**Product:** pneumatic assist arm for cartons, standing on the floor and guided by hand

**Who and why**
- State schoolbook and forms depots. Staff lift cartons of paper by hand all day, and back injuries are rising.
- Bought by open tender. The documents ask for wearing parts to published standards, available for ten years.

**The load**
- 20 to 50 kg; one weight per batch, within 1 kg.
- Cartons 290 to 310 mm wide, 400 or 600 mm long, 200 to 300 mm high. Taped lids cannot carry the weight.
- They stand singly, with 250 mm free beside both long sides.

**Targets**
- 50 kg at 2,170 mm greatest reach; at least 1,700 mm over the whole lift.
- Pick from a 150 mm pallet deck; set down with the carton's base up to 1,150 mm high.
- Swing 300° round the base; turn the carton 270°.
- At most 60 N by hand to raise or lower a balanced carton.
- Push a released carton 350 mm down into a snug crate, with 120 to 200 N.
- Stay parked against a 60 N side push at full reach.

**Safety**
- Air lost: the carton stays up and held.
- Carton lost: the arm rises 0.5 m at most.
- No release before the carton rests on something.
- EN 14238 and EN ISO 4414.

**Site**
- Concrete floor that may be drilled; 700 × 700 mm of floor; 3.5 m headroom.
- Mass up to 400 kg.
- Shop air at 0.6 to 0.7 MPa; no mains power at the bays. Paper dust.

**Business**
- 120 a year. Price up to EUR 14,000, commissioned.
- The maker is a handling-equipment firm with machining, sheet-metal, welding and coating shops. Its suppliers offer castings, forgings, mouldings, extrusions, heat treatment and standard components.

**Design reasoning**

## What the arm has to carry

As a first estimate I allow 33 kg for the gripper, 16 kg each for the wrist with drop tube and for the forearm, 17 kg for the elbow and 30 kg for the links. With the carton, 132 kg hangs on the link ends.

- Lift torque, level: 132 × 9.81 × 1.3 + 30 × 9.81 × 0.65 ≈ 1,880 N m.
- Overturning moment at full reach: about 2,800 N m.
- Elbow moment: 99 kg at 0.72 m plus the forearm's own weight, about 760 N m.

## Choices that shape the machine

| Question | Taken | Rejected | Why it loses |
|---|---|---|---|
| Standing | anchored plate | ballast | inside 700 mm square, the total would have to exceed 2,800 / (9.81 × 0.35) ≈ 820 kg |
| Lifting | parallelogram | carriage on a mast | rollers 400 mm apart carry 14 kN together; 0.5 % drag is 70 N |
| Cylinder bore | 140 mm | 125 mm | with the same 36 mm rod it gives 1,800 N m at 0.5 MPa |
| Cylinder foot | 275 mm from the mast's axis | 320 mm, under the lever's tip | balance drifts 4.5 % at the bottom, or 65 N |
| Holding | side cups on closing jaws | cups on the lid | the lid cannot carry |
| | | clamp alone | at friction 0.3 it needs 820 N a side just to hold, and nothing backs it up |
| Structure | cut plate and tube, welded | castings | patterns for 120 a year work against the price |

## Balancing with one cylinder

The links are 1,300 mm long. The elbow adds 150 mm and the forearm 720 mm, which makes 2,170 mm. The parallelogram keeps the elbow's axis plumb, so folding the forearm does not change the lift torque.

The cylinder pulls a 320 mm rear lever: 14,376 mm² × 0.5 MPa × 0.32 m = 2,300 N m against 1,880. With its foot at 275 mm, the leverage follows the load's cosine within 2 % from 38° below level to 27° above. The worst error is about 24 N at the load. Polyurethane buffers stop the links with about 11 mm of piston stroke left at each end.

Two regulators hold the empty and loaded pressures. The masses above call for 0.27 and 0.41 MPa; the finished parts weigh some 10 kg more, so I start at 0.29 and 0.43 MPa and set them with weights.

## Tubes against bending and twist

The links are 50 × 50 × 6 mm tubes. Bare, the upper one would see about 130 MPa beside its pivot boss. The lever plates therefore run 480 mm along it, and beyond them bending is 1,295 N × 820 mm / 12,700 mm³ ≈ 84 MPa. A closed section also resists twist when the forearm stands sideways.

The forearm is 60 × 5 mm tube, at about 63 MPa beside its outer support. Its hose outlet lies where the load's line almost meets the tube's axis, so the hole sees little bending.

## Three plumb swivels

Swivel, elbow and wrist turn by hand, so they need no motors or reducers. Each has two taper roller bearings, back to back. Their load centres are about 141 mm apart in the base and 63 mm in the elbow. That gives roughly 20 kN on each 30214 and 12 kN on each 32008, well inside their static ratings of about 150 and 70 kN.

A tilted axis makes the arm drift. Four screws in the floor plate set the swivel plumb before grouting. Four jack screws set the head, and slotted shims then carry it.

The air brakes only park the arm. After the return spring's 98 N, the main one holds (1,558 − 98) × 2 × 0.45 × 0.128 ≈ 168 N m. Elbow and wrist hold 76 N m each.

## Gripping and pushing

Four 110 mm bellows cups sit on two jaws. Short-stroke cylinders pull the jaws in, and a rocker keeps them centred. The gap runs from 231 to 331 mm. For 400 mm cartons the cup brackets slide inward along their profiles.

Each jaw presses with up to 529 N. At −40 kPa the cups add about 1,500 N in all. At friction 0.3 that holds about 770 N, against 490 N of carton.

The press plate's cylinders run at 0.12 MPa. Air on both sides adds 48 N to 110 N of moving weight, so it pushes with 158 N. In steel the plate would bring this to 227 N, so it is aluminium. It is 380 mm long and follows a 400 mm carton into a snug crate with 10 mm free at each end; at 460 mm it would land on the crate's rim. Its piston rods pass the rocker by 7 mm.

## Materials and processes

| Pieces | Material | Process and what it asks |
|---|---|---|
| Base, mast, head, elbow cheeks | S235 | laser-cut or sawn, welded; pivot holes bored in line afterwards |
| Links, lever, swivel housing, elbow block | S355 | cut or turned, welded; bearing seats bored last |
| Forearm | S355 | tube bent once; outlet drilled afterwards |
| Main spindle | S355 | hollow bar, finished after its flange is welded on |
| Wrist housing | S355 | turned, milled; bored after welding |
| Arm spindles, pivot pins, stop pegs | 42CrMo4 | turned |
| Brake discs | stainless 420 | laser-cut |
| Caliper bodies and jaws | aluminium 6061-T6 | milled from block |
| Gripper plates | aluminium 6061-T6 | laser-cut, drilled or counterbored |
| Jaw profiles | aluminium 6063-T6 | sawn, notched |
| Cup brackets; carriage bridges | S235; S355 | laser-cut; brackets folded, bridges spot-faced; zinc plated |
| Handlebar | S235 tube | two bent halves, welded |
| Pods, control box | DC01 | laser-cut, folded |

The gripper's cylinders follow ISO 15552 and ISO 21287, and bearings and seals have standard sizes; the tender's spares clause favours these. Between the main spindle's 90 mm and the housing's 125 mm no standard seal fits, so a turned steel ring, pressed in above the bearing, takes one of 90 × 120 × 12 mm. The lift cylinder, rails, valves and cups are catalogue parts.

## When air or carton is lost

- A blocking valve on the cylinder holds the arm. A speed fuse shuts if the hose fails.
- The clamp's air is checked, and the ejector has a non-return valve.
- Release needs two levers and less than 0.30 MPa in the lift cylinder, so the carton must be standing.
- A second fuse limits the rise if a carton tears off.
- The shut-off valve locks out the supply. Lift, jaws, press plate and brakes keep their air, and each has a bleed button.

## Hoses

One 12 mm line feeds the receiver and control box. A 28 mm conduit runs past the head and along the upper link into the forearm. The tubes leave above the wrist and loop round it. Stops on all three swivels keep them from winding up.

## Assembly and service

The floor plate is anchored first, then come the column, the bench-built swivel, mast, head, links and elbow. Lift cylinder, forearm, wrist, handlebar and gripper follow, then receiver, box and hoses. Setting the axes plumb and adjusting the pressures come last. Grease nipples serve the swivels, and the box door opens 110°.

## Check against the brief

- **50 kg at 2,170 mm:** met with the links level, at 0.43 of the 0.5 MPa. Reach is 1,894 mm at the bottom and 2,028 mm at the top, so 1,700 mm is met.
- **Cartons:** lengths and heights met: the cups end 5 mm inside a 400 mm carton and 42 mm above a 200 mm one's base. The 290 mm width needs the longer jaw travel below. The open jaws and hoses need about 180 mm beside a carton, within the 250 mm.
- **Heights:** met; a 300 mm carton's base reaches 1,292 mm, or 1,262 mm with the press plate lowered as below. At the bottom the plate reaches 202 mm, well under the 350 mm top of a 200 mm carton on its pallet.
- **Turning:** met, 330° and 300°.
- **Hand force:** to be tested. Leverage and 1 kg of spread take 34 N of the 60 N.
- **Pushing:** to be tested: 158 N less friction, for which the press regulator has 32 N in hand; the 380 mm plate follows cartons of both lengths, and 460 mm of stroke leaves at least 410 mm on the carton. The operator has to hold the arm down against this push. If the buyer finds 158 N too much by hand, the lift's pressure must drop meanwhile; I have yet to ask.
- **Parking:** met by calculation, 168 / 2.17 = 77 N.
- **Air loss:** to be tested for the arm, missed for the carton. If vacuum leaks away, the clamp alone needs friction of 0.46, and I count on 0.3. The jaws must press with 1,640 N a side, twice what just holds 50 kg: one 80 mm cylinder from jaw to jaw, 4,712 mm² × 0.35 MPa, replaces the two, and the press plate hangs 30 mm lower to clear it. Brackets, bridges and carriages must be sized for three times the present force, and the cartons tested for crushing. None of the changes in this section is in the model that follows, and all must be made before its release.
- **Carton loss:** to be tested; I estimate 0.3 m of rise, at up to 0.9 m/s.
- **Release:** to be tested. The threshold is only 0.01 MPa above the empty setting, and release may lag two or three seconds.
- **Floor and headroom:** met, 600 mm square and about 3.1 m.
- **Mass:** to be weighed. I estimate about 380 kg, and the larger cylinders and stronger jaw parts must fit in the 20 kg left.
- **Supply:** met; the lift runs at 0.5 MPa and nothing is electric.
- **Paper dust:** open. Swivels and pivots are sealed, but the vacuum lines need filters, which the model lacks, and dusty brake linings must keep a friction of 0.35 to park the arm.
- **Standards:** to be assessed: load tests to EN 14238, the circuit against EN ISO 4414.
- **Spares:** missed for the lift cylinder, whose 140 mm bore is not an ISO 15552 size, and for the valves, cups and brake linings. Bearings, seals and the gripper's cylinders have standard sizes; ten-year supply is still to be agreed. The lift cylinder must become a 160 mm one to ISO 15552, its longer body given room on the mast, and its pressures, fuses and the release threshold reset. Hand force, rise and release have to be tested with that cylinder, whose larger seals rub more. Will the buyer accept a ten-year stock of valves, cups and linings?
- **Price at 120 a year:** not costed; this must be done against the EUR 14,000 before release. Welded plate, catalogue cylinders and hand-driven swivels serve it.

Two faults remain. With the forearm sideways the links twist by about 0.7°, which draws the carton with about 12 N. Link tubes of 60 mm would nearly halve this; the buyer has yet to say whether the drift may stay. On a 290 mm carton the jaw pistons have only 1.5 mm left, and I expect the cups to spring out by about 1 mm of it. Each jaw needs 60 mm of travel instead of 50, the extra inward, which leaves 11.5 mm, or about 8 mm once three times the clamp force springs the cups out by 3 mm. The 80 mm cylinder therefore needs 120 mm of stroke; the lowered press plate clears the closing jaws.

design.py (build123d, millimetres) builds the pieces and their assembly, and ends with product, the parts list, where each made piece names the folder of its shop programs. Its other words: bodies: what moves as one, the first standing still; joins: how the copies of a body hold; joints: a tree, each at 0 in the pose drawn; stops: copies that meet at the end of a range; loops: pins that close a linkage; followers: pushed along until they touch; springs: their two ends; cables: drawn only; order: each copy with the way it comes from, and how far; show: about six seconds of the product at work; stands: false if it is held, hung or bolted down; mounted: what a wall, door or bench holds; along: threaded on before the wire is fixed; yearly: how many are made in a year; spec: the ratings, loads, sizes and flows of such a product; drives: what moves each axis; tools: tool points with their payload. Part 1 of 6:

FILE: design.py
"""Pneumatic assist manipulator on a floor column, with a suction-cup carton gripper. 50 kg at 2170 mm."""
import math

from build123d import *


DROOP = 15  # links below level
ELBOW_ANGLE = 100  # forearm, from straight out
TOOL_ANGLE = -42  # tool, from the plane of the links

# Ranges: the links from level, the swivels each way from the middle, the door from shut
LIFT_DOWN = 38
LIFT_UP, SWIVEL_SWING, ARM_SWING, DOOR_SWING = 27, 165, 150, 110

# Fits and threads
PRESS, SLIP, PILOT_PLAY, WELD_PLAY, LEAD = 0.02, 0.04, 0.3, 0.4, 1  # on diameters; lead-in chamfer
MAIN_CUP_PRESS, PIVOT_PLAY = 0.05, 0.02  # bearing seats: P7, and H7 for retaining compound
CONE_PLAY = 0.02  # g6, as in a wheel hub: the load turns with the spindle, so the cones slide on and the nut sets them
DOWEL_PRESS, BUSH_PRESS, PEG_PRESS, SEAL_PRESS, GROMMET_PRESS = 0.03, 0.05, 0.1, 0.2, 0.5
PITCH = {3: 0.5, 4: 0.7, 5: 0.8, 6: 1, 8: 1.25, 10: 1.5, 12: 1.75, 16: 2}  # ISO 261 coarse
CLEAR = {3: 3.4, 4: 4.5, 5: 5.5, 6: 6.6, 8: 9, 10: 11, 12: 13.5, 16: 18}  # ISO 273 medium
SINK = {5: 10, 6: 11, 8: 14}  # counterbores for ISO 4762 heads
G18, G14, G38, G12 = (9.73, 0.907), (13.16, 1.337), (16.66, 1.337), (20.96, 1.814)  # ISO 228 pipe threads: diameter, pitch
LARGE_WASHER, M10_WASHER, M12_WASHER = (8.4, 23, 4), (10.5, 20, 2), (13, 24, 2.5)  # DIN 6340, M8; ISO 7089
POINT = 0.3  # height of a 118 degree drill point, in diameters

# Base and column
BASE_TURN = 45
FLOOR_W, FLOOR_T, FLOOR_CORNER, ANCHOR_SQUARE, ANCHOR_H = 600, 20, 40, 520, 58
FLOOR_WINDOW, LEVEL_APART = 300, 380  # four flush screws in the open rim set the swivel plumb on the finished machine, which is then grouted
FOOT_W, FOOT_T, FOOT_SCREW = 450, 15, (200, 105)
COLUMN_D, COLUMN_WALL, COLUMN_TOP = 150, 8, 1125
GUSSET_W, GUSSET_H, GUSSET_TOP, GUSSET_T, GUSSET_NOTCH = 195, 325, 20, 12, 12
FLANGE_D, FLANGE_T, FLANGE_PCD, VENT_D = 250, 15, 210, 110

# Main swivel; heights from the top of the column
HOUSING_H, HOUSING_SPIGOT, HOUSING_PILOT, HOUSING_BORE, SWIVEL_FLANGE_T = 213, 140, 8, 112, 14
MAIN_SEATS = (85, 171)  # the two bearing shoulders
MAIN_BEARING = dict(bore=70, od=125, t=26.25, b=24, cw=21, roller=12.9, n=20, angle=16, lean=14.14, apex=-179.9, s=199.5)  # 30214
MAIN_SEAL, MAIN_NUT = (90, 120, 12), (70, 2, 100, 28)  # bore, outside, width; thread, pitch, outside, width
SPINDLE_BORE, SPINDLE_PILOT, SPINDLE_FLANGE_T, SPINDLE_WELD, SWIVEL_GAP = 30, 8, 20, 8, 2
MAIN_DISC_D, MAIN_BRAKE_Z, MAIN_PAD_R, DISC_T = 290, 125, 128, 4
COLLAR_D, COLLAR_T, COLLAR_PCD = 184, 8, 170
NIPPLE_Z = 150
RELIEF = (4, 1.5)  # thread relief: width, depth

# Swing stops: each of the three swivels ends on a polyurethane sleeve
STOP_SLEEVE, STOP_HEAD = (20, 40, 36), (36, 7.5)  # bore, outside, length; the head of the post or peg in it
POST_R, POST_TURN, POST_STUD = 108, 60, (16, 38)  # the post under the spindle flange
STOP_LUG, STOP_LUG_TURN, STOP_LUG_Z = (116, 60, 15), 30, 182  # the lug on the main housing: reach, width, thickness
HOLDER_W, HOLDER_H, HOLDER_HOLE, WRIST_HOLDER_TURN = 50, 40, 28, 210  # on the elbow block and the wrist housing
DOG_IN, DOG_OUT, DOG_T, DOG_CORNER, DOG_SCREW, DOG_SINK = 43, 64, 15, 5, (52, 16), 8.5  # under each arm spindle's flange

# Mast and head
MAST_WALL, MAST_TOP = 5, 2030
SHELF_END, SHELF_W = 450, 130
SHELF_LEAD = 1.5  # in the mast plate's bore; it clears the corner between the spindle and its flange
RIB_H, RIB_LOW = 115, 25
LUG_T, LUG_R, LUG_W, CYL_X, CYL_Z = 25, 26, 100, 275, 1432
MAST_RAIL, MAST_RAIL_HOLES, MAST_RAIL_Z = (240, 40, 8), 200, (1560, 1820)
HANGER_T, HANGER_SCREWS, HANGER_PORT, HANGER_HOLE = 15, 50, 20, 12  # the wide holes let the caliper be set to its disc
JACK_GRID, JACK_L, JACK_BACK = (166, 140), 50, 0.5  # four screws tilt the head until the elbow's axis is plumb; once it is shimmed they are backed off and locked
HEAD_SHIM_W, HEAD_SHIM_IN, HEAD_SHIM_T = 40, 80, 1  # a slotted shim, 0.3 to 2 thick, fills the gap at each of the head's bolts
HEAD_DOWEL = (10, 30)
PIVOT_Z, PIVOT_GAP = 2365, 150
CHEEK_W, CHEEK_T, CHEEK_GAP, CHEEK_CORNER, HEAD_TOP = 190, 12, 90, 32, 2505
ROOF_T, ROOF_FOLD, ROOF_FLAPS = 6, 45, (45, 26)  # folded down along the cheeks' corners; the rear flap stops short of the lever
STOP_AT, STOP_BAR, STOP_SEAT, STOP_STEP = (130, 90), (45, 40), 46, 15  # along the lower and the upper link
BUFFER_D, BUFFER_H, BUFFER_STUD = 45, 20, 12

# Parallelogram
LINK, LINK_W, LINK_WALL, LINK_R = 1300, 50, 6, 8
LEVER, LEVER_T, LEVER_R, LEVER_TIP_R, LEVER_NOSE = 320, 10, 50, 30, 480
BOSS_D, BOSS_L, BOSS_BORE, BOSS_FLAT = 84, 86, 50, 34
PIN_D, PIN_THREAD, PIN_SOCKET, PIN_GAP, SLEEVE_D, SHIM_T = 30, 20, 1, 1, 38, 1
PIVOT_BEARING = (30, 62, 20)  # 4206, double row
CAP_D, CAP_T, CAP_SPIGOT, CAP_PCD = 70, 12, 40, 54
TIP_CAP_D, TIP_CAP_T, TIP_SPIGOT = 48, 12, 36
CLIP_AT, CLIP_W, CLIP_STAND = (295, 750, 1050), 20, 21

# Lift cylinder, along its axis from the foot pin
CYL_BORE, CYL_STROKE, CYL_ROD, CYL_CAP, CYL_CAP_H, CYL_REAR, CYL_BODY = 140, 365, 36, 156, 46, 55, 520
CYL_BARREL, CYL_TIES, CYL_TIE_D, CYL_NOSE, CYL_SPARE = 148, 124, 14, (64, 42), 11
CUSHION, CYL_PORT_DEEP = (14, 8), 14  # cushion screw; G1/2 ports to ISO 1179-1
BLOCKER_IN, BLOCKER_PILOT, BLOCKER_GAUGE = (22, 0, 26), (12, -17, 38), (0, -15, 14)  # the blocking valve's ports, from its seat on the cap
FUSE_L, RISE_FUSE_L, SET_DOWN_L, SET_DOWN_PORTS = 32, 22, 34, (12, 24)
CLEVIS_W, CLEVIS_R, CLEVIS_PIN, CLEVIS_BUSH = 90, 26, 20, 23
CLEVIS_OUT, SPLIT_PIN_OUT, SPLIT_PIN_TURN = 10, 3, 30  # the pin's end and its cross hole, beyond the fork
SPLIT_PIN = dict(hole=5, d=4.5, l=32, longer=4, eye_w=9, eye_h=10, open=60)  # ISO 1234, 5 x 32
CLEVIS_LOCK_Y, CLEVIS_LOCK_TURN = 30, -45  # the set screw that keeps the pin from turning in the fork
EYE = dict(bore=30, ball=50.8, ball_w=37, d=70, w=25, h=110, neck=40, af=41, thread=51)  # DIN ISO 12240-4, M30 x 2

# Elbow and wrist; heights from the top of the spindle's flange
ELBOW_OUT, ELBOW_R, ELBOW_SCOOP, BLOCK_H = 150, 42, 110, 120
ARM_FLANGE_D, ARM_PCD, ARM_FLANGE_T, ARM_PILOT = 130, 105, 12, (60, 3)
ARM_TOP, ARM_SEATS, ARM_END, ARM_BORE = -28, (-57, -89), -132, 60
ARM_BEARING = dict(bore=40, od=68, t=19, b=19, cw=14.5, roller=6.6, n=22, angle=13.86, lean=12.36, apex=-114.3, s=126.2)  # 32008
ARM_SEAL, ARM_NUT = (50, 68, 8), (40, 1.5, 58, 22)
ARM_DISC_D, ARM_PAD_R = 220, 95
ARM_BOBBINS, ARM_NIPPLE_Z = 80, -83
COVER_W, COVER_T, COVER_SCREWS = 86, 5, 66
FOREARM, FOREARM_D, FOREARM_WALL, FOREARM_BEND, FOREARM_Z, FOREARM_TAIL, WRIST_DROP = 720, 60, 5, 190, 34, 62, 238
ARCH_R, ARCH_T, ARCH_FOOT, ARCH_OPEN, ARCH_AT, TUBE_IN = 42, 12, 72, 48, 48, 8
OUTLET_Z, OUTLET_D, OUTLET_BORE, BUNDLE_D, BUNDLE_BEND = 105, 35, 28, 22, 72  # where the tubes leave the forearm
WRIST_D, WRIST_H, WRIST_FLANGE_T, WRIST_FLAT, WRIST_TURN = 92, 100, 16, 43, -60
WRIST_NIPPLE = (0, -WRIST_D / 2, sum(ARM_SEATS) / 2)  # between the stop holder and the caliper, with room for a grease gun
SEAT_H, SEAT_Z, SEAT_GRID, SEAT_SINK = 50, -73, (18, 20), 8.5
DROP_WALL, DROP_L = 4, 950

# Brake caliper; the pad's centre in the disc's middle plane is the origin, x points away from the joint
ARM_CAL = dict(piston=50, ring=45, inner=30, outer=38, w=62, jaw=(29, 34), front=(-24, 50), mount=50)
MAIN_CAL = dict(piston=63, ring=58, inner=37, outer=45, w=76, jaw=(32, 44), front=(-30, 62), mount=54)
CAL_TOP, CAL_BOTTOM, CAL_MOUNT_Z, CAL_PORT_Z = -12, -53, -46, -38.5
CAL_FLUTE = (6, 3, 26)  # radius, depth, spacing
JAW_IN, JAW_HEEL, JAW_UNDER, JAW_TOP, GUIDE_T = 18, 20, 5, 15, 4
PISTON_H, PISTON_FOOT, CAL_FLOOR, RING_CORD, RING_GROOVE = 8, (16, 2), -40, 2.5, 3.3
PAD_D, PAD_T, PAD_GAP = 22, 8, 0.8
BOBBIN_D, BOBBIN_HEAD, FLOAT = 11, (15, 2), 1.5  # each disc floats on six bobbins, so that both pads bear
SPRING_D, SPRING_WIRE, SPRING_FREE, SPRING_COILS = 32, 2.5, 29, 2

# Handlebar and pods, in the tool's frame
BAR_D, BAR_WALL, BAR_BEND, BAR_HALF, BAR_Z, BAR_KNEE, BAR_LOW = 25, 2, 115, 232, 618, -238, 216
BAR_DIP, BAR_RAKE = 10, 27  # the sides fall from level; the front leans from upright
CLAMP_D, CLAMP_H, CLAMP_GAP, CLAMP_FLAT, CLAMP_SCREWS, CLAMP_SEAT = 90, 46, 2, 41, (73, 22), 8
POD_W, POD_D, POD_L, POD_T, POD_END, POD_AT, POD_PROUD = 46, 54, 210, 2, 6, 200, 14
POD_STUD, POD_STUDS, POD_GLAND_Y, POD_SCREWS = (12, 28), 140, 39, 30
POD_LEVERS, POD_TOGGLES = (-52, 2), {"left": (58,), "right": (44, 80)}
VALVE_BUSH = (12, 0.75)
WRAP_D, WRAP_TURN, WRAP_TIES, POD_HOSE_D, BAR_TIES = 25, 20, (850, 700), 14, (105, 165)

# Gripper; heights from the top of the upper plate
PLATE_W, PLATE_L, PLATE_T, PLATE_R = 300, 550, 15, 4
PRESS_W, PRESS_L, PRESS_Z, PRESS_SINK = 240, 380, -88, (28, 7)  # it follows a carton 400 long into its crate
ROD_D, ROD_TOP, ROD_GRID = 20, 470, (170, 352)
BUSH = dict(d=32, l=42, flange=54, t=8, pcd=43)  # LMF20UU
PUSH_Y, PUSH_STROKE, PUSH_TIE_Z, PUSH_TUBE_AT = 173, 460, 135, 40
PUSH = dict(bore=40, e=54, l8=105, cap=30, tg=38, collar=35, nose=21, rod=16, thread=24)  # ISO 15552, 40 mm bore
RAIL_L, RAIL_Y, RAIL_W, RAIL_H, RAIL_PITCH, RAIL_SINK = 380, 250, 20, 17.5, 60, 8.5  # profile rail, size 20
CARRIAGE = dict(h=30, gap=4.6, w=44, l=77.5, block=50.5, holes=(36, 32))
CARRIAGE_X, BRIDGE_T, BRIDGE_IN, BRIDGE_SINK, SLOT_SCREWS = 120, 8, 94, 1, 26
PROFILE_X, PROFILE_W, PROFILE_CORE = 172, 40, 6.8
SLOT = dict(mouth=8.2, lip=4.5, wide=20, deep=12.5)  # 40 x 40 profile, slot 8
BRACKET_W, BRACKET_T, BRACKET_R, BRACKET_OUT, BRACKET_Y, BRACKET_END, BRACKET_RIB = 56, 6, 8, 206, 210, 28, 34
CUP_Z, CUP_D, CUP_H, CUP_BACK, CUP_PCD, CUP_PORT = -206, 110, 56, (70, 12), 38, 20
JAW_CYL = dict(bore=50, stroke=50, e=65.5, l=95, tg=46.5, rod=16, out=8, port=8.2)  # ISO 21287
JAW_LUG_T, JAW_LUG_W, JAW_LUG_SCREWS, JAW_FOOT_T, JAW_FOOT_SCREWS, JAW_FOOT_SINK, JAW_NOTCH = 8, 46, 23, 25, 18, 8.5, (20, 5)
ROCKER_Y, ROCKER_R, ROCKER_W, ROCKER_T, ROCKER_BUSH, ROCKER_POST_D = 105, 40, 26, 10, (14, 16), 24  # keeps the jaws in step
ROCKER_PLAY = 1  # over the rocker, which lies on its washer: room for the rolled plate's tolerance
JAW_LINK, JAW_LINK_W, JAW_LINK_T, JAW_LINK_BUSH, JAW_LINK_PIN, JAW_LINK_PLAY = 138, 18, 8, (8, 10), 10, 0.2
LINK_BLOCK, LINK_PIN_AT = (18, 46, 22), (142, 36)  # on each jaw; its pin, from the rocker's pivot
TUBE_HOLE_D, TUBE_HOLE_Y = 25, -100  # for the tubes of the jaw cylinders and the home valve
HOME_Y, HOME_VALVE, HOME_FOOT, HOME_SCREWS, HOME_PORTS = -138, (24, 18, 62), (46, 6), 36, (8, 26)  # the press plate trips it at the top of its stroke
PLUNGER_D, PLUNGER_COLLAR, PLUNGER_TRAVEL = 6, (10, 3), (-1, 2)  # from where the plate holds it
EJECTOR, EJECTOR_Z, EJECTOR_SCREWS, CUP_FITTING = (22, 105, 26), 92, 84, (14, 14)

# Control box and air supply
BOX_W, BOX_H, BOX_D, BOX_T, BOX_Z, DOOR_D, DOOR_GAP, BOX_SEAM = 360, 440, 129, 1.5, 1688, 20, 1, 0.2
DIAL_X, GAUGE_Z, KNOB_Z, GAUGE_D, GAUGE_BEZEL, KNOB_BUSH = (-68, 45), -52, -141, 44, 52, (16, 1)
LATCH_X, LATCH_Z, LATCH_BARREL, LATCH_SCREWS, KEEPER = 138, 34, 19, (-22, -62), (20, 50, 3)
HINGE_Z, HINGE_L, HINGE_LEAF, HINGE_T, HINGE_HOLES = (-165, 145), 44, 16, 5, (19, 28)
STAY_DOOR, STAY_BOX, STAY_W, STAY_T, STAY_LIFT = (-130, 7.5), (-50, -12), 18, 5, 0.2  # the stay's pins: across the box, and from the door's and the box's edge
CONDUIT_D, CONDUIT_X, CYL_HOSE_X, LOW_HOSE_X, GLAND_Y, MAIN_TUBE = 28, 70, -75, (-75, 55), 65, 12
SENSE_HOLE = (-120, -205, 8)  # in the box's back
PANEL, VALVE_GRIP, PORT_H = (310, 380, 6), 15, 10  # valve plate; what a valve's screws clamp; push-in ports
PILOT, SMALL_VALVE, THROTTLE_L = (30, 90, 34), (30, 50, 26), 34
BOX_VALVES = {  # place on the valve plate, size, and each port's place and tube or thread
    "Manifold": ((35, -150), (60, 76, 26), {"in": (18, 18, MAIN_TUBE), "relay": (-18, 18, G38), "jaw": (0, 18, 6), "press": (18, 0, 6), "brake": (18, -18, 6),
                                            "empty": (-18, 0, 4), "loaded": (-18, -18, 4), "sense": (0, 0, 4), "pods": (0, -18, 4)}),
    "Relay valve": ((-75, 30), (70, 64, 60), {"in": (22, -12, MAIN_TUBE), "out": (-22, -12, MAIN_TUBE), "pilot": (0, 0, 4)}),
    "Lowering valve": ((-85, 96), (70, 50, 30), {"in": (-22, 0, MAIN_TUBE), "out": (22, -8, MAIN_TUBE), "pilot": (0, -7, 4)}),
    "Selector valve": ((-105, -60), PILOT, {"empty": (-7, -22, 4), "loaded": (7, -22, 4), "out": (-7, 22, 4), "pilot": (7, 22, 4)}),
    "Brake valve": ((-35, -60), PILOT, {"in": (7, -22, 6), "swivel": (-7, -22, 4), "arm": (-7, 22, 4), "pilot": (7, 22, 4)}),
    "Brake reservoir": ((131, -150), (44, 76, 64), {"in": (0, -18, 6), "out": (0, 18, 6)}),
    "Brake bleed": ((70, -75), SMALL_VALVE, {"in": (7, -7, 6), "out": (-7, -7, 6)}),
    "Jaw valve": ((35, -60), PILOT, {"in": (-7, -22, 6), "ejector": (7, -22, 6), "close": (-7, 0, 4), "open": (7, 0, 4), "opened": (7, 11, 4), "grip": (-7, 22, 4), "release": (7, 22, 4)}),
    "Jaw regulator": ((-15, 55), PILOT, {"in": (7, -22, 4), "out": (7, 22, 4)}),
    "Jaw bleed": ((22, 105), SMALL_VALVE, {"in": (-7, -7, 4), "out": (7, -7, 4)}),
    "Press regulator": ((140, -60), PILOT, {"in": (7, -22, 6), "out": (-7, -22, 6), "up": (7, 22, 6)}),
    "Press valve": ((105, -60), PILOT, {"in": (-7, -22, 6), "down": (-7, 0, 6), "pilot": (7, 22, 4)}),
    "Press bleed": ((138, 14), SMALL_VALVE, {"in": (7, 7, 6), "out": (-7, 7, 6)}),
    "Sensing valve": ((-10, 155), SMALL_VALVE, {"in": (7, -7, 4), "sense": (-7, -7, 4), "out": (-7, 7, 4)}),
    "Logic valve": ((60, 50), (30, 60, 26), {"loaded": (7, 12, 4), "through": (-7, 0, 4), "opened": (-7, -12, 4), "pass": (7, -12, 4), "out": (-7, 12, 4)}),
    "Delay valve": ((97, 50), (30, 60, 26), {"in": (7, -12, 4), "early": (-7, 12, 4), "late": (7, 12, 4)}),
    "Interlock valve": ((138, 80), SMALL_VALVE, {"in": (-7, 7, 4), "enable": (-7, -7, 4), "out": (7, -7, 4)}),
}
BOX_KNOBS = {"Jaw regulator": (0, 0, 22, 24), "Press regulator": (0, 0, 22, 24), "Delay valve": (-6, -6, 12, 12),  # place, diameter and height of a knob or button
             "Brake bleed": (0, 7, 12, 12), "Jaw bleed": (0, 7, 12, 12), "Press bleed": (0, -7, 12, 12)}
FILTER_Y, FILTER_Z, FILTER_W, FILTER_OUT, FILTER_SCREWS = 82, -38, 53, 45, 40
TANK_D, TANK_H, TANK_Z, TANK_STRAP, TANK_INLET = 140, 360, 1705, 4, -32
CHECK_L, TEE_L, SHUT_OFF_L = 32, 44, 62

# Ratings
PAYLOAD, SUPPLY = 50, 0.5  # kg, MPa
JAW_AIR, PRESS_AIR = (0.3, 0.35), (0.12, 0.2)  # MPa: each regulator as set for the payload, and at the end of its range


def sin(degrees):
    return math.sin(math.radians(degrees))


def cos(degrees):
    return math.cos(math.radians(degrees))


def polar(r, degrees):
    return r * cos(degrees), r * sin(degrees)


def grid(x, y):
    return [(i * x / 2, j * y / 2) for i in (-1, 1) for j in (-1, 1)]


def pair(x, apart):
    return [(x, side * apart / 2) for side in (-1, 1)]


def circle(pcd, count, start=0):
    return [polar(pcd / 2, start + 360 * k / count) for k in range(count)]


# Sizes that follow from those above
FOOT_TOP = FLOOR_T + FOOT_T
COLUMN_L = COLUMN_TOP - FLANGE_T - FOOT_TOP
ANCHORS = [(i * ANCHOR_SQUARE / 2, j * ANCHOR_SQUARE / 2) for i in (-1, 0, 1) for j in (-1, 0, 1) if i or j]
FOOT_SCREWS = grid(2 * FOOT_SCREW[0], 2 * FOOT_SCREW[1]) + grid(2 * FOOT_SCREW[1], 2 * FOOT_SCREW[0])
LEVELS, JACKS, HEAD_DOWELS = grid(ANCHOR_SQUARE, LEVEL_APART), grid(*JACK_GRID), circle(FLANGE_PCD, 2, 90)
SPINDLE_SHOULDER = HOUSING_H + SWIVEL_GAP
POST_AT = polar(POST_R, POST_TURN)
SWIVEL_RANGE = [180 + STOP_LUG_TURN - POST_TURN + side * SWIVEL_SWING for side in (-1, 1)]
SHELF_Z = COLUMN_TOP + SPINDLE_SHOULDER + SPINDLE_FLANGE_T
MAST_L = MAST_TOP - FLANGE_T + TUBE_IN - SHELF_Z - FLANGE_T
HEAD_FOOT = MAST_TOP + HEAD_SHIM_T
ROOF_HALF = CHEEK_W / 2 - CHEEK_CORNER
RIB_END = CYL_X - LUG_W / 2
MAIN_DISC_Z = MAIN_BRAKE_Z - PAD_GAP
COLLAR_TOP = MAIN_DISC_Z - (DISC_T + FLOAT) / 2
BOBBIN_L = DISC_T + FLOAT + BOBBIN_HEAD[1]
HANGER_X = MAIN_PAD_R + MAIN_CAL["outer"]
HANGER_H = SHELF_Z - COLUMN_TOP - MAIN_BRAKE_Z
CHEEK_OUT = CHEEK_GAP / 2 + CHEEK_T
CAP_Y, TIP_CAP_Y = CHEEK_OUT + SHIM_T, LINK_W / 2 + LEVER_T + SHIM_T  # each cap lies on a shim, chosen when its pivot is built
PIN_L, TIP_PIN_L = (2 * (y - PIN_SOCKET - PIN_GAP) for y in (CAP_Y, TIP_CAP_Y))  # the pin is short, so that the caps clamp the inner rings
TIP = Vector(LEVER * cos(DROOP), 0, PIVOT_Z + LEVER * sin(DROOP))
CYL_LENGTH = (TIP - Vector(CYL_X, 0, CYL_Z)).length
CYL_SHORTEST = (Vector(LEVER * cos(LIFT_UP), 0, PIVOT_Z - LEVER * sin(LIFT_UP)) - Vector(CYL_X, 0, CYL_Z)).length - CYL_SPARE
CYL_OUT = CYL_LENGTH - CYL_SHORTEST
BLOCK_FRONT, BLOCK_BACK = ARM_PAD_R - ARM_CAL["inner"], WRIST_FLAT
ARM_DISC_Z = -ARM_FLANGE_T - FLOAT - DISC_T / 2
PEG_R = WRIST_FLAT + HOLDER_W / 2
DOG_W = round(2 * PEG_R * sin(180 - ARM_SWING) - STOP_HEAD[0], 1)
DOG_SCREWS = [(DOG_SCREW[0], side * DOG_SCREW[1] / 2) for side in (-1, 1)]
SADDLE_Z = FOREARM_Z - FOREARM_D / 2
SADDLE_W = round(2 * math.sqrt((FOREARM_D / 2) ** 2 - (FOREARM_Z - FLANGE_T) ** 2) + WELD_PLAY, 1)
OUTLET_RISE = math.degrees(math.asin((OUTLET_Z - WRIST_DROP - FOREARM_Z + FOREARM_BEND) / FOREARM_BEND))  # up the forearm's bend from its end
OUTLET_X = FOREARM - FOREARM_BEND + FOREARM_BEND * cos(OUTLET_RISE)
ELBOW_BOLTS = [polar(ARM_PCD / 2, a) for a in (60, 120, 240, 300)]
SPINDLE_BOLTS = ELBOW_BOLTS + circle(ARM_PCD, 6, 30)  # one spindle serves the elbow and the wrist
ELBOW_Z = PIVOT_Z - LINK * sin(DROOP) + ELBOW_R - ARM_TOP
DROP_TOP = DROP_L + 2 * (FLANGE_T - TUBE_IN)  # above the upper plate
TOOL_Z = ELBOW_Z - WRIST_DROP + ARM_TOP - WRIST_H - DROP_TOP
BAR_BACK = CLAMP_FLAT + BAR_D / 2
BAR_KNEE_Z = BAR_Z - (BAR_BACK - BAR_KNEE) * sin(BAR_DIP) / cos(BAR_DIP)
BAR_SLOPE = (BAR_KNEE_Z - BAR_LOW) / cos(BAR_RAKE)
WRAP_AT, POD_HOSE_AT = (FOREARM_D + WRAP_D + 1) / 2, (BAR_D + POD_HOSE_D + 1) / 2
PISTON_TOP = CAL_FLOOR + PISTON_FOOT[1] + PISTON_H
PAD_FACE = DISC_T / 2 + PAD_GAP
SPRING_L = CAL_TOP - PISTON_TOP
BRIDGE_Z = -PLATE_T - CARRIAGE["h"]
PROFILE_Z = BRIDGE_Z - BRIDGE_T - PROFILE_W / 2
BRACKET_Z = PROFILE_Z - PROFILE_W / 2
JAW_AXIS_Z = -PLATE_T - JAW_CYL["e"] / 2
JAW_LUG_X = PROFILE_X - PROFILE_W / 2 - JAW_LUG_T
JAW_SHUT = JAW_FOOT_T / 2 + JAW_CYL["l"] + JAW_CYL["out"] - JAW_LUG_X
JAW_OPEN = JAW_SHUT + JAW_CYL["stroke"]
JAW_LINK_Z = PROFILE_Z + LINK_BLOCK[2] / 2
ROCKER_Z = JAW_LINK_Z + JAW_LINK_PIN
LINK_PIN = Vector(*LINK_PIN_AT)
ROCKER_TURN = math.degrees(math.atan2(LINK_PIN.Y, LINK_PIN.X) + math.acos((LINK_PIN.length ** 2 + ROCKER_R ** 2 - JAW_LINK ** 2) / (2 * LINK_PIN.length * ROCKER_R)))
RAIL_SCREWS = [k * RAIL_PITCH for k in range(-2, 3)]
BOX_BACK = COLUMN_D / 2 + MAST_RAIL[2]
BOX_SCREWS = [(side * MAST_RAIL_HOLES / 2, z - BOX_Z) for z in MAST_RAIL_Z for side in (-1, 1)]
HINGE_AT = Vector(-BOX_W / 2 - HINGE_T, BOX_D + DOOR_GAP / 2)
STAY_PINS = Vector(STAY_DOOR[0], BOX_D + DOOR_GAP + STAY_DOOR[1]), Vector(STAY_BOX[0], BOX_D + STAY_BOX[1])
STAY_SHUT, STAY_OPEN = ((HINGE_AT + (STAY_PINS[0] - HINGE_AT).rotate(Axis.Z, swing) - STAY_PINS[1]).length for swing in (0, DOOR_SWING))
MANIFOLD_OUT = (*BOX_VALVES["Manifold"][2]["relay"][:2], BOX_VALVES["Manifold"][1][2])
VALVE_SCREWS = [(x, y + side * (size[1] / 2 - 6)) for (x, y), size, _ in BOX_VALVES.values() for side in (-1, 1)]

UP, DOWN = (Align.CENTER, Align.CENTER, Align.MIN), (Align.CENTER, Align.CENTER, Align.MAX)
CUT = Mode.SUBTRACT
X, Y, Z = Vector(1, 0, 0), Vector(0, 1, 0), Vector(0, 0, 1)


def at(x=0, y=0, z=0, up=Z, along=None):
    """A place whose z points along up, and whose x points along along."""
    return Plane((x, y, z), x_dir=along or (Y if abs(Vector(up).X) > 0.9 else X), z_dir=up).location


def on(points, z=0):
    return Locations(*[(x, y, z) for x, y in points])


def drilled(d, deep):
    """A blind hole with its drill point, into -z at each place."""
    add(Solid.make_cylinder(d / 2, deep, Plane(z_dir=-Z, origin=(0, 0, 0))), mode=CUT)
    add(Solid.make_cone(d / 2, 0, POINT * d, Plane((0, 0, -deep), z_dir=-Z)), mode=CUT)


def core(d, pitch=None):
    """The tap drill."""
    return round(d - (pitch or PITCH[d]) + 1e-6, 1)


def tapped(d, deep, pitch=None):
    """A blind thread, drilled three pitches deeper."""
    Cylinder(d / 2, deep, align=DOWN, mode=CUT)
    drilled(core(d, pitch), deep + 3 * (pitch or PITCH[d]))


def bored(d, deep):
    Cylinder(d / 2, deep, align=DOWN, mode=CUT)


def holes(points, d):
    with Locations(*points):
        Circle(d / 2, mode=CUT)


def turned(profile):
    """Revolves a closed profile of (radius, height) about z."""
    with BuildSketch(Plane.XZ) as section:
        Polygon(*profile, align=None)
    revolve(section.sketch, axis=Axis.Z)


def hexagon(af, z, h):
    with BuildSketch(Plane.XY.offset(z)) as section:
        RegularPolygon(af / 2, 6, major_radius=False)
    extrude(section.sketch, amount=h)


def post(d, z, h, mode=Mode.ADD):
    """A round from z up to z + h."""
    with Locations((0, 0, z)):
        Cylinder(d / 2, h, align=UP, mode=mode)


def groove(outer, root, z, width):
    """An outside groove from z up."""
    add(Solid.make_cylinder(outer / 2 + 1, width, Plane((0, 0, z))) - Solid.make_cylinder(root / 2, width, Plane((0, 0, z))), mode=CUT)


# ---------------------------------------------------------------- base and column
def make_floor_plate():
    with BuildPart() as plate:
        with BuildSketch() as outline:
            Rectangle(FLOOR_W, FLOOR_W)
            chamfer(outline.vertices(), FLOOR_CORNER)
            holes(ANCHORS, CLEAR[16])
            holes(FOOT_SCREWS, 12)
            holes(LEVELS, 16)
            Circle(FLOOR_WINDOW / 2, mode=CUT)
        extrude(amount=FLOOR_T)
    return plate.part


def make_foot_plate():
    with BuildPart() as plate:
        with BuildSketch():
            RectangleRounded(FOOT_W, FOOT_W, 10)
            holes(FOOT_SCREWS, CLEAR[12])
            Circle(VENT_D / 2, mode=CUT)  # drain
        extrude(amount=FOOT_T)
    return plate.part


def round_tube(d, wall, length):
    with BuildPart() as tube:
        with BuildSketch():
            Circle(d / 2)
            Circle(d / 2 - wall, mode=CUT)
        extrude(amount=length)
    return tube.part


def make_column_tube():
    return round_tube(COLUMN_D, COLUMN_WALL, COLUMN_L)


def make_gusset():
    with BuildPart() as gusset:
        with BuildSketch():
            Polygon((GUSSET_NOTCH, 0), (GUSSET_W, 0), (GUSSET_W, GUSSET_TOP), (GUSSET_TOP, GUSSET_H), (0, GUSSET_H), (0, GUSSET_NOTCH), align=None)
        extrude(amount=GUSSET_T)
    return gusset.part


def round_flange(d, t, bore, bolts, hole):
    with BuildPart() as flange:
        with BuildSketch():
            Circle(d / 2)
            Circle(bore / 2, mode=CUT)
            holes(bolts, hole)
        extrude(amount=t)
    return flange.part


def make_column_flange():
    return round_flange(FLANGE_D, FLANGE_T, HOUSING_SPIGOT + PILOT_PLAY, circle(FLANGE_PCD, 6), CLEAR[12])


# ---------------------------------------------------------------- main swivel
def swivel_housing_profile():
    r, seat, mid, low = COLUMN_D / 2, (MAIN_BEARING["od"] - MAIN_CUP_PRESS) / 2, HOUSING_BORE / 2, -HOUSING_PILOT
    mouth = MAIN_SEATS[0] - MAIN_BEARING["t"]
    return [(seat + LEAD, low), (HOUSING_SPIGOT / 2 - LEAD, low), (HOUSING_SPIGOT / 2, low + LEAD), (HOUSING_SPIGOT / 2, SWIVEL_FLANGE_T), (r, SWIVEL_FLANGE_T), (r, HOUSING_H - LEAD), (r - LEAD, HOUSING_H),
            (seat + LEAD, HOUSING_H), (seat, HOUSING_H - LEAD), (seat, MAIN_SEATS[1]), (mid, MAIN_SEATS[1]), (mid, MAIN_SEATS[0]), (seat, MAIN_SEATS[0]), (seat, mouth), (seat + LEAD, mouth - 2 * LEAD)]


def make_swivel_housing():
    """Its spigot pilots in the column flange. The seats are bored, and flange and collar faced, after welding."""
    with BuildPart() as housing:
        turned(swivel_housing_profile())
        with Locations(at(0, COLUMN_D / 2, NIPPLE_Z, up=Y)):
            bored(6, (COLUMN_D - HOUSING_BORE) / 2 + 1)  # grease nipple
    return housing.part


def make_swivel_flange():
    return round_flange(FLANGE_D, SWIVEL_FLANGE_T, HOUSING_SPIGOT + WELD_PLAY, circle(FLANGE_PCD, 6), CLEAR[12])


def make_disc_collar():
    return round_flange(COLLAR_D, COLLAR_T, COLUMN_D + WELD_PLAY, circle(COLLAR_PCD, 6), 6)


def make_seal_ring():
    """It narrows the housing's mouth, which must pass the bearing, to a standard seal."""
    r, bore, h = MAIN_BEARING["od"] / 2, MAIN_SEAL[1] / 2, MAIN_SEAL[2]
    with BuildPart() as ring:
        turned([(bore, 0), (r - LEAD, 0), (r, LEAD), (r, h), (bore + LEAD, h), (bore, h - LEAD)])
    return ring.part


def make_stop_lug():
    """The swivel's axis is the origin; a cradle on each side takes the sleeve."""
    with BuildPart() as lug:
        with BuildSketch():
            Rectangle(*STOP_LUG[:2], align=(Align.MIN, Align.CENTER))
            Circle(COLUMN_D / 2, mode=CUT)
            SlotArc(CenterArc((0, 0), POST_R, 180 - SWIVEL_SWING, 2 * SWIVEL_SWING, mode=Mode.PRIVATE), STOP_SLEEVE[1] + SEAL_PRESS, mode=CUT)
        extrude(amount=STOP_LUG[2])
    return lug.part


def peg_profile(length, stud=None):
    """The head lies under z = 0; the shank, and the stud if there is one, rise along +z."""
    r, head, low = (STOP_SLEEVE[0] + BUSH_PRESS) / 2, STOP_HEAD[0] / 2, -STOP_HEAD[1]
    tip = [(stud[0] / 2, length), (stud[0] / 2, length + stud[1] - 1.5), (stud[0] / 2 - 1.5, length + stud[1]), (0, length + stud[1])] if stud else [(0, length)]
    return [(0, low), (head - 0.5, low), (head, low + 0.5), (head, 0), (r, 0), (r, length - 0.5), (r - 0.5, length), *tip]


STOP_POST, STOP_PEG = (STOP_SLEEVE[2] + SPINDLE_FLANGE_T, POST_STUD), (STOP_SLEEVE[2],)


def make_stop_post():
    with BuildPart() as part:  # its stud also clocks the mast
        turned(peg_profile(*STOP_POST))
    return part.part


def brake_disc(d, bore, pcd, start, windows, opening):
    """A drilled disc with six curved windows between two radii, and an opening for its joint's stop."""
    with BuildPart() as disc:
        with BuildSketch():
            Circle(d / 2)
            Circle(bore / 2, mode=CUT)
            holes(circle(pcd, 6, start), BOBBIN_D + 0.4)
            holes(circle(d - 20, 18) + circle(d - 48, 18, 10), 6)
            for k in range(6):
                SlotArc(CenterArc((0, 0), sum(windows) / 2, start + 60 * k + 12, 36, mode=Mode.PRIVATE), windows[1] - windows[0], mode=CUT)
            add(opening, mode=CUT)
        extrude(amount=DISC_T)
    return disc.part


def bobbin_profile():
    r, head, hole = BOBBIN_D / 2, BOBBIN_HEAD[0] / 2, CLEAR[6] / 2
    return [(hole, 0), (r - 0.3, 0), (r, 0.3), (r, DISC_T + FLOAT), (head, DISC_T + FLOAT), (head, BOBBIN_L), (hole, BOBBIN_L)]


def make_disc_bobbin():
    with BuildPart() as bobbin:
        turned(bobbin_profile())
    return bobbin.part


def make_main_disc():
    with BuildSketch() as notch:  # passes the stop lug
        for reach, wide in ((COLLAR_D / 2 + 12, STOP_LUG[1] + 2), (STOP_LUG[0] + 5, STOP_LUG[1] / 2)):
            with PolarLocations(reach / 2, 1, STOP_LUG_TURN):
                Rectangle(reach, wide)
    return brake_disc(MAIN_DISC_D, COLUMN_D + 1, COLLAR_PCD, 0, (COLLAR_D / 2 + 4, MAIN_PAD_R - PAD_D / 2 - 4), notch.sketch)


MAIN_NUT_Z = MAIN_SEATS[0] - MAIN_BEARING["t"] - MAIN_NUT[3]
MAIN_RELIEF_Z = MAIN_SEATS[0] - MAIN_BEARING["t"] - 1


def main_spindle_profile():
    r, seat, land = SPINDLE_BORE / 2, (MAIN_BEARING["bore"] - CONE_PLAY) / 2, MAIN_SEAL[0] / 2
    end, shoulder, top = MAIN_NUT_Z - 4, MAIN_SEATS[1] + MAIN_BEARING["t"], SPINDLE_SHOULDER + SPINDLE_FLANGE_T + SPINDLE_PILOT
    return [(r, end), (seat - 2, end), (seat, end + 2), (seat, shoulder), (land - LEAD, shoulder), (land, shoulder + 2 * LEAD), (land, top - LEAD), (land - LEAD, top), (r, top)]


def make_main_spindle():
    """It passes through its flange at full size, and pilots the mast plate."""
    with BuildPart() as spindle:
        turned(main_spindle_profile())
        groove(MAIN_NUT[0], MAIN_NUT[0] - 2 * RELIEF[1], MAIN_RELIEF_Z, RELIEF[0])
    return spindle.part


def make_spindle_flange():
    """Welded right through from both sides, then faced with the spindle."""
    with BuildPart() as flange:
        add(round_flange(FLANGE_D, SPINDLE_FLANGE_T, MAIN_SEAL[0] + WELD_PLAY, circle(FLANGE_PCD, 6, 30), CLEAR[12]))
        chamfer(flange.edges().filter_by(GeomType.CIRCLE).group_by(SortBy.RADIUS)[1], SPINDLE_WELD)  # the weld fills both bevels
        with on([POST_AT], SPINDLE_FLANGE_T):
            bored(STOP_SLEEVE[0], SPINDLE_FLANGE_T)
    return flange.part


# ---------------------------------------------------------------- mast and head
def make_mast_plate():
    pilot = (MAIN_SEAL[0] + PILOT_PLAY) / 2
    with BuildPart() as plate:
        with BuildSketch() as outline:
            Circle(FLANGE_D / 2)
            Rectangle(SHELF_END, SHELF_W, align=(Align.MIN, Align.CENTER))
            fillet(outline.vertices().group_by(Axis.X)[-1], 6)
            fillet([v for v in outline.vertices() if abs(abs(v.Y) - SHELF_W / 2) < 0.1 and v.X < FLANGE_D / 2], 60)
            Circle(pilot, mode=CUT)
            holes([POST_AT], POST_STUD[0] + 0.5)
            holes(circle(FLANGE_PCD, 6, 30), CLEAR[12])
            holes(pair(HANGER_X + HANGER_T / 2, HANGER_SCREWS), CLEAR[8])
        extrude(amount=FLANGE_T)
        Cone(pilot + SHELF_LEAD, pilot, SHELF_LEAD, align=UP, mode=CUT)
    return plate.part


def make_mast_tube():
    return round_tube(COLUMN_D, MAST_WALL, MAST_L)


def make_mast_flange():
    with BuildPart() as flange:
        add(round_flange(FLANGE_D, FLANGE_T, COLUMN_D + WELD_PLAY, circle(FLANGE_PCD, 6), CLEAR[12]))
        with on(HEAD_DOWELS, FLANGE_T):
            bored(HEAD_DOWEL[0] - DOWEL_PRESS, FLANGE_T)
    return flange.part


def make_head_flange():
    with BuildPart() as flange:
        add(round_flange(FLANGE_D, FLANGE_T, VENT_D, circle(FLANGE_PCD, 6), CLEAR[12]))
        for places, d in ((HEAD_DOWELS, HEAD_DOWEL[0] + 0.2), (JACKS, 10)):
            with on(places, FLANGE_T):
                bored(d, FLANGE_T)
    return flange.part


def make_head_shim():
    """The mast's axis is the origin; the slot opens inward, so that the shim slides in past its bolt."""
    with BuildPart() as shim:
        with BuildSketch():
            with Locations((HEAD_SHIM_IN, 0)):
                RectangleRounded(FLANGE_D / 2, HEAD_SHIM_W, 3, align=(Align.MIN, Align.CENTER))
            Circle(FLANGE_D / 2, mode=Mode.INTERSECT)
            SlotCenterToCenter(FLANGE_PCD, CLEAR[12], mode=CUT)
        extrude(amount=HEAD_SHIM_T)
    return shim.part


def make_mast_rib():
    end = RIB_END - COLUMN_D / 2
    with BuildPart() as rib:
        with BuildSketch():
            Polygon((GUSSET_NOTCH, 0), (end, 0), (end, RIB_LOW), (GUSSET_TOP, RIB_H), (0, RIB_H), (0, GUSSET_NOTCH), align=None)
        extrude(amount=GUSSET_T)
    return rib.part


def make_cylinder_lug():
    foot = SHELF_Z + FLANGE_T - CYL_Z
    with BuildPart() as lug:
        with BuildSketch():
            with BuildLine():
                left, right = polar(LUG_R, 145), polar(LUG_R, 35)
                Polyline(left, (-LUG_W / 2, foot + RIB_LOW), (-LUG_W / 2, foot), (LUG_W / 2, foot), (LUG_W / 2, foot + RIB_LOW), right)
                ThreePointArc(right, (0, LUG_R), left)
            make_face()
            Circle(CLEVIS_BUSH / 2, mode=CUT)
        extrude(amount=LUG_T)
    return lug.part


def make_mast_rail():
    with BuildPart() as rail:
        with BuildSketch():
            RectangleRounded(*MAST_RAIL[:2], 4)
            holes([(side * MAST_RAIL_HOLES / 2, 0) for side in (-1, 1)], 8)
        extrude(amount=MAST_RAIL[2])
    return rail.part


def mounts(cal):
    return [side * cal["mount"] / 2 for side in (-1, 1)]


def make_caliper_hanger():
    """The caliper's middle plane is y = 0; its piston stands above the disc."""
    with BuildPart() as hanger:
        with BuildSketch():
            with Locations((0, HANGER_H)):
                Rectangle(MAIN_CAL["w"] + 8, HANGER_H + CAL_TOP, align=(Align.CENTER, Align.MAX))
            holes([(y, -CAL_MOUNT_Z) for y in mounts(MAIN_CAL)], HANGER_HOLE)
            holes([(0, -CAL_PORT_Z)], HANGER_PORT)
        extrude(amount=HANGER_T)
        with Locations(*[at(side * HANGER_SCREWS / 2, HANGER_H, HANGER_T / 2, up=Y) for side in (-1, 1)]):
            tapped(8, 18)
    return hanger.part


def pivot_holes():
    for y in (0, -PIVOT_GAP):
        with Locations((0, y)):
            Circle(CAP_SPIGOT / 2, mode=CUT)
            holes(circle(CAP_PCD, 4, 45), 6)


def pivot_rims(cheek):
    return cheek.edges().filter_by(GeomType.CIRCLE).filter_by(lambda edge: abs(edge.radius - CAP_SPIGOT / 2) < 0.01)


def make_head_cheek():
    """The upper pivot is the origin."""
    with BuildPart() as cheek:
        with BuildSketch() as outline:
            with Locations((0, HEAD_TOP - PIVOT_Z)):
                Rectangle(CHEEK_W, HEAD_TOP - HEAD_FOOT - FLANGE_T, align=(Align.CENTER, Align.MAX))
            chamfer(outline.vertices().group_by(Axis.Y)[-1], CHEEK_CORNER)
            pivot_holes()
        extrude(amount=CHEEK_T)
        chamfer(pivot_rims(cheek), LEAD)
    return cheek.part


def make_head_roof():
    """Its outside lies on z = 0, and its flaps rise along +z; the rear one is at +x."""
    front, rear = (Vector(side * (ROOF_HALF + flap * cos(ROOF_FOLD)), flap * sin(ROOF_FOLD)) for side, flap in zip((-1, 1), ROOF_FLAPS))
    inner = ROOF_HALF - ROOF_T * sin(ROOF_FOLD / 2) / cos(ROOF_FOLD / 2)
    with BuildPart() as roof:
        with BuildSketch(Plane.XZ):
            with BuildLine():
                outside = FilletPolyline(front, (-ROOF_HALF, 0), (ROOF_HALF, 0), rear, radius=2 * ROOF_T)
                inside = FilletPolyline(front + Vector(*polar(ROOF_T, 90 - ROOF_FOLD)), (-inner, ROOF_T), (inner, ROOF_T), rear + Vector(*polar(ROOF_T, 90 + ROOF_FOLD)), radius=ROOF_T)
                for end in (0, 1):
                    Line(outside @ end, inside @ end)
            make_face()
        extrude(amount=CHEEK_GAP / 2, both=True)
    return roof.part


def make_stop_bar():
    """The buffer's seat lies on z = 0; the steps beside it clear the lever plates."""
    with BuildPart() as bar:
        Box(STOP_BAR[0], CHEEK_GAP, STOP_BAR[1], align=DOWN)
        with Locations(*[(0, side * CHEEK_GAP / 2) for side in (-1, 1)]):
            Box(STOP_BAR[0], CHEEK_GAP - STOP_SEAT, STOP_STEP, align=DOWN, mode=CUT)
        tapped(8, BUFFER_STUD + 3)
    return bar.part


# ---------------------------------------------------------------- parallelogram
def link_tube(clips):
    """From the head pivot along -x, between the flats of both bosses."""
    with BuildPart() as tube:
        with BuildSketch(Plane.YZ.offset(-BOSS_FLAT)):
            RectangleRounded(LINK_W, LINK_W, LINK_R)
            RectangleRounded(LINK_W - 2 * LINK_WALL, LINK_W - 2 * LINK_WALL, LINK_R - LINK_WALL, mode=CUT)
        extrude(amount=2 * BOSS_FLAT - LINK)
        for s in clips:
            with Locations(at(-s, -LINK_W / 2, up=-Y)):
                bored(5, LINK_WALL)
    return tube.part


def make_upper_link_tube():
    return link_tube(CLIP_AT[1:])


def make_lower_link_tube():
    return link_tube(())

def link_boss_profile(stock=0):
    r, seat, half, shoulder = BOSS_D / 2, (PIVOT_BEARING[1] + PIVOT_PLAY) / 2 - stock, BOSS_L / 2, BOSS_L / 2 - PIVOT_BEARING[2]
    mouth = (PIVOT_BEARING[1] + PIVOT_PLAY) / 2 + LEAD
    end = [(BOSS_BORE / 2, shoulder), (seat, shoulder), (seat, half - mouth + seat), (mouth, half), (r - LEAD, half), (r, half - LEAD)]
    return [(x, -z) for x, z in end] + end[::-1]


def make_link_boss():
    with BuildPart() as boss:
        turned(link_boss_profile())
        with Locations((BOSS_FLAT, 0, 0)):
            Box(BOSS_D, BOSS_D, LINK_W + WELD_PLAY, align=(Align.MIN, Align.CENTER, Align.CENTER), mode=CUT)  # the tube's seat
    return boss.part


def make_lever_plate():
    """The head pivot is the origin; the nose runs out on the link, the tail carries the rod eye."""
    nose, lean = LINK_W / 2 - 5, math.degrees(math.asin((LEVER_R - LEVER_TIP_R) / LEVER))
    tip = Vector(LEVER, 0) + Vector(*polar(LEVER_TIP_R, 90 - lean))
    with BuildPart() as plate:
        with BuildSketch():
            with BuildLine():
                Polyline((tip.X, tip.Y), (0, LEVER_R), (-CHEEK_W / 2, LEVER_R - 2), (-LEVER_NOSE, nose), (-LEVER_NOSE, -nose), (-CHEEK_W / 2, 2 - LEVER_R), (0, -LEVER_R), (tip.X, -tip.Y))
                ThreePointArc((tip.X, -tip.Y), (LEVER + LEVER_TIP_R, 0), (tip.X, tip.Y))
            make_face()
            Circle((BOSS_D + WELD_PLAY) / 2, mode=CUT)
            holes([(LEVER, 0)], TIP_SPIGOT)
            holes([(-CLIP_AT[0], 0)], 5)
        extrude(amount=LEVER_T)
    return plate.part


def pin_profile(length):
    r, half = (PIN_D - SLIP / 2) / 2, length / 2
    return [(0, -half), (r - LEAD, -half), (r, LEAD - half), (r, half - LEAD), (r - LEAD, half), (0, half)]


def pin(length):
    with BuildPart() as part:
        turned(pin_profile(length))
        with Locations(at(z=length / 2), at(z=-length / 2, up=-Z)):
            tapped(8, PIN_THREAD)
    return part.part


def make_pivot_pin():
    return pin(PIN_L)


def make_tip_pin():
    return pin(TIP_PIN_L)


def sleeve_profile():
    r, bore, half = SLEEVE_D / 2, PIN_D / 2 + 0.25, BOSS_L / 2 - PIVOT_BEARING[2]
    return [(bore + 0.5, -half), (r - 0.5, -half), (r, 0.5 - half), (r, half - 0.5), (r - 0.5, half), (bore + 0.5, half), (bore, half - 0.5), (bore, 0.5 - half)]


def make_bearing_sleeve():
    with BuildPart() as sleeve:  # between the inner rings
        turned(sleeve_profile())
    return sleeve.part


def cap_profile(d, t, spigot, reach):
    """A flange on z = 0 and a spigot that holds the pin's end and bears on the inner ring."""
    r, s, socket, hole = d / 2, (spigot - SLIP) / 2, PIN_D / 2, CLEAR[8] / 2
    return [(socket + 0.5, -reach), (s - 0.5, -reach), (s, 0.5 - reach), (s, 0), (r, 0), (r, t - LEAD), (r - LEAD, t), (SINK[8] / 2, t), (SINK[8] / 2, t - 8), (hole, t - 8), (hole, -PIN_SOCKET), (socket, -PIN_SOCKET), (socket, 0.5 - reach)]


PIVOT_CAP = (CAP_D, CAP_T, CAP_SPIGOT, CAP_Y - BOSS_L / 2)
TIP_CAP = (TIP_CAP_D, TIP_CAP_T, TIP_SPIGOT, TIP_CAP_Y - EYE["ball_w"] / 2)


def make_pivot_cap():
    with BuildPart() as cap:
        turned(cap_profile(*PIVOT_CAP))
        with on(circle(CAP_PCD, 4, 45), CAP_T):
            CounterBoreHole(CLEAR[6] / 2, SINK[6] / 2, 6, CAP_T)
    return cap.part


def make_pivot_shim():
    return round_flange(CAP_D, SHIM_T, CAP_SPIGOT + 0.5, circle(CAP_PCD, 4, 45), CLEAR[6])


def make_tip_cap():
    with BuildPart() as cap:
        turned(cap_profile(*TIP_CAP))
    return cap.part


# ---------------------------------------------------------------- elbow, forearm and wrist
def make_elbow_cheek():
    """The upper pivot is the origin."""
    front, under = -ELBOW_OUT - BLOCK_FRONT, ELBOW_R - BLOCK_H
    lobe = Vector(0, -PIVOT_GAP)
    centre = Vector(-math.sqrt((ELBOW_SCOOP + ELBOW_R) ** 2 - (under - ELBOW_SCOOP + PIVOT_GAP) ** 2), under - ELBOW_SCOOP)
    touch = lobe + (centre - lobe).normalized() * ELBOW_R
    with BuildPart() as cheek:
        with BuildSketch():
            with BuildLine():
                Polyline((0, ELBOW_R), (front, ELBOW_R), (front, under), (centre.X, under))
                RadiusArc((centre.X, under), touch, ELBOW_SCOOP)
                ThreePointArc(touch, (0, -PIVOT_GAP - ELBOW_R), (ELBOW_R, -PIVOT_GAP))
                Line((ELBOW_R, -PIVOT_GAP), (ELBOW_R, 0))
                RadiusArc((ELBOW_R, 0), (0, ELBOW_R), -ELBOW_R)
            make_face()
            pivot_holes()
        extrude(amount=CHEEK_T)
        chamfer(pivot_rims(cheek), LEAD)
    return cheek.part


ARM_SEAT_R = (ARM_BEARING["od"] - PRESS) / 2


def arm_bore(bottom):
    """The two bearing seats of elbow and wrist, from the top down."""
    return [(ARM_SEAT_R + 0.5, ARM_TOP), (ARM_SEAT_R, ARM_TOP - 0.5), (ARM_SEAT_R, ARM_SEATS[0]), (ARM_BORE / 2, ARM_SEATS[0]), (ARM_BORE / 2, ARM_SEATS[1]),
            (ARM_SEAT_R, ARM_SEATS[1]), (ARM_SEAT_R, bottom + 0.5), (ARM_SEAT_R + 0.5, bottom)]


def make_stop_holder():
    """Its top lies on z = 0."""
    with BuildPart() as holder:
        Box(HOLDER_W, HOLDER_W, HOLDER_H, align=DOWN)
        bored(STOP_SLEEVE[1], STOP_SLEEVE[2])
        bored(HOLDER_HOLE, HOLDER_H)
        Cone(STOP_SLEEVE[1] / 2, STOP_SLEEVE[1] / 2 + LEAD, LEAD, align=DOWN, mode=CUT)
    return holder.part


def make_wrist_stop_holder():
    return make_stop_holder()


def make_stop_peg():
    with BuildPart() as peg:  # it leans over in its sleeve when the dog strikes its head
        turned(peg_profile(*STOP_PEG))
    return peg.part


def dog_outline(grow=0, reach=DOG_OUT):
    """The spindle's axis is the origin."""
    with BuildSketch() as outline:
        with Locations((DOG_IN - grow, 0)):
            RectangleRounded(reach, DOG_W + 2 * grow, DOG_CORNER + grow, align=(Align.MIN, Align.CENTER))
        Circle(reach, mode=Mode.INTERSECT)
    return outline.sketch


def make_stop_dog():
    with BuildPart() as dog:
        extrude(dog_outline(), amount=DOG_T)
        with on(DOG_SCREWS, DOG_T):
            bored(8, DOG_T)
    return dog.part


def make_elbow_block():
    bottom = ARM_TOP - BLOCK_H
    with BuildPart() as block:
        with Locations((-BLOCK_FRONT, 0, ARM_TOP)):
            Box(BLOCK_FRONT + BLOCK_BACK, CHEEK_GAP, BLOCK_H, align=(Align.MIN, Align.CENTER, Align.MAX))
        with BuildSketch(Plane.XZ):
            Polygon((0, ARM_TOP), *arm_bore(bottom), (0, bottom), align=None)
        revolve(axis=Axis.Z, mode=CUT)
        with Locations(*[at(x, y, bottom, up=-Z) for x, y in grid(COVER_SCREWS, COVER_SCREWS)]):
            tapped(5, 10)
        with Locations(*[at(-BLOCK_FRONT, y, ARM_DISC_Z + CAL_MOUNT_Z, up=-X) for y in mounts(ARM_CAL)]):
            tapped(6, 18)
        with Locations(at(BLOCK_BACK, 0, ARM_NIPPLE_Z, up=X)):
            bored(6, BLOCK_BACK - ARM_BORE / 2 + 1)  # grease nipple
    return block.part


def make_elbow_cover():
    with BuildPart() as cover:
        with BuildSketch():
            RectangleRounded(COVER_W, COVER_W, (COVER_W - COVER_SCREWS) / 2)
            holes(grid(COVER_SCREWS, COVER_SCREWS), CLEAR[5])
        extrude(amount=COVER_T)
    return cover.part
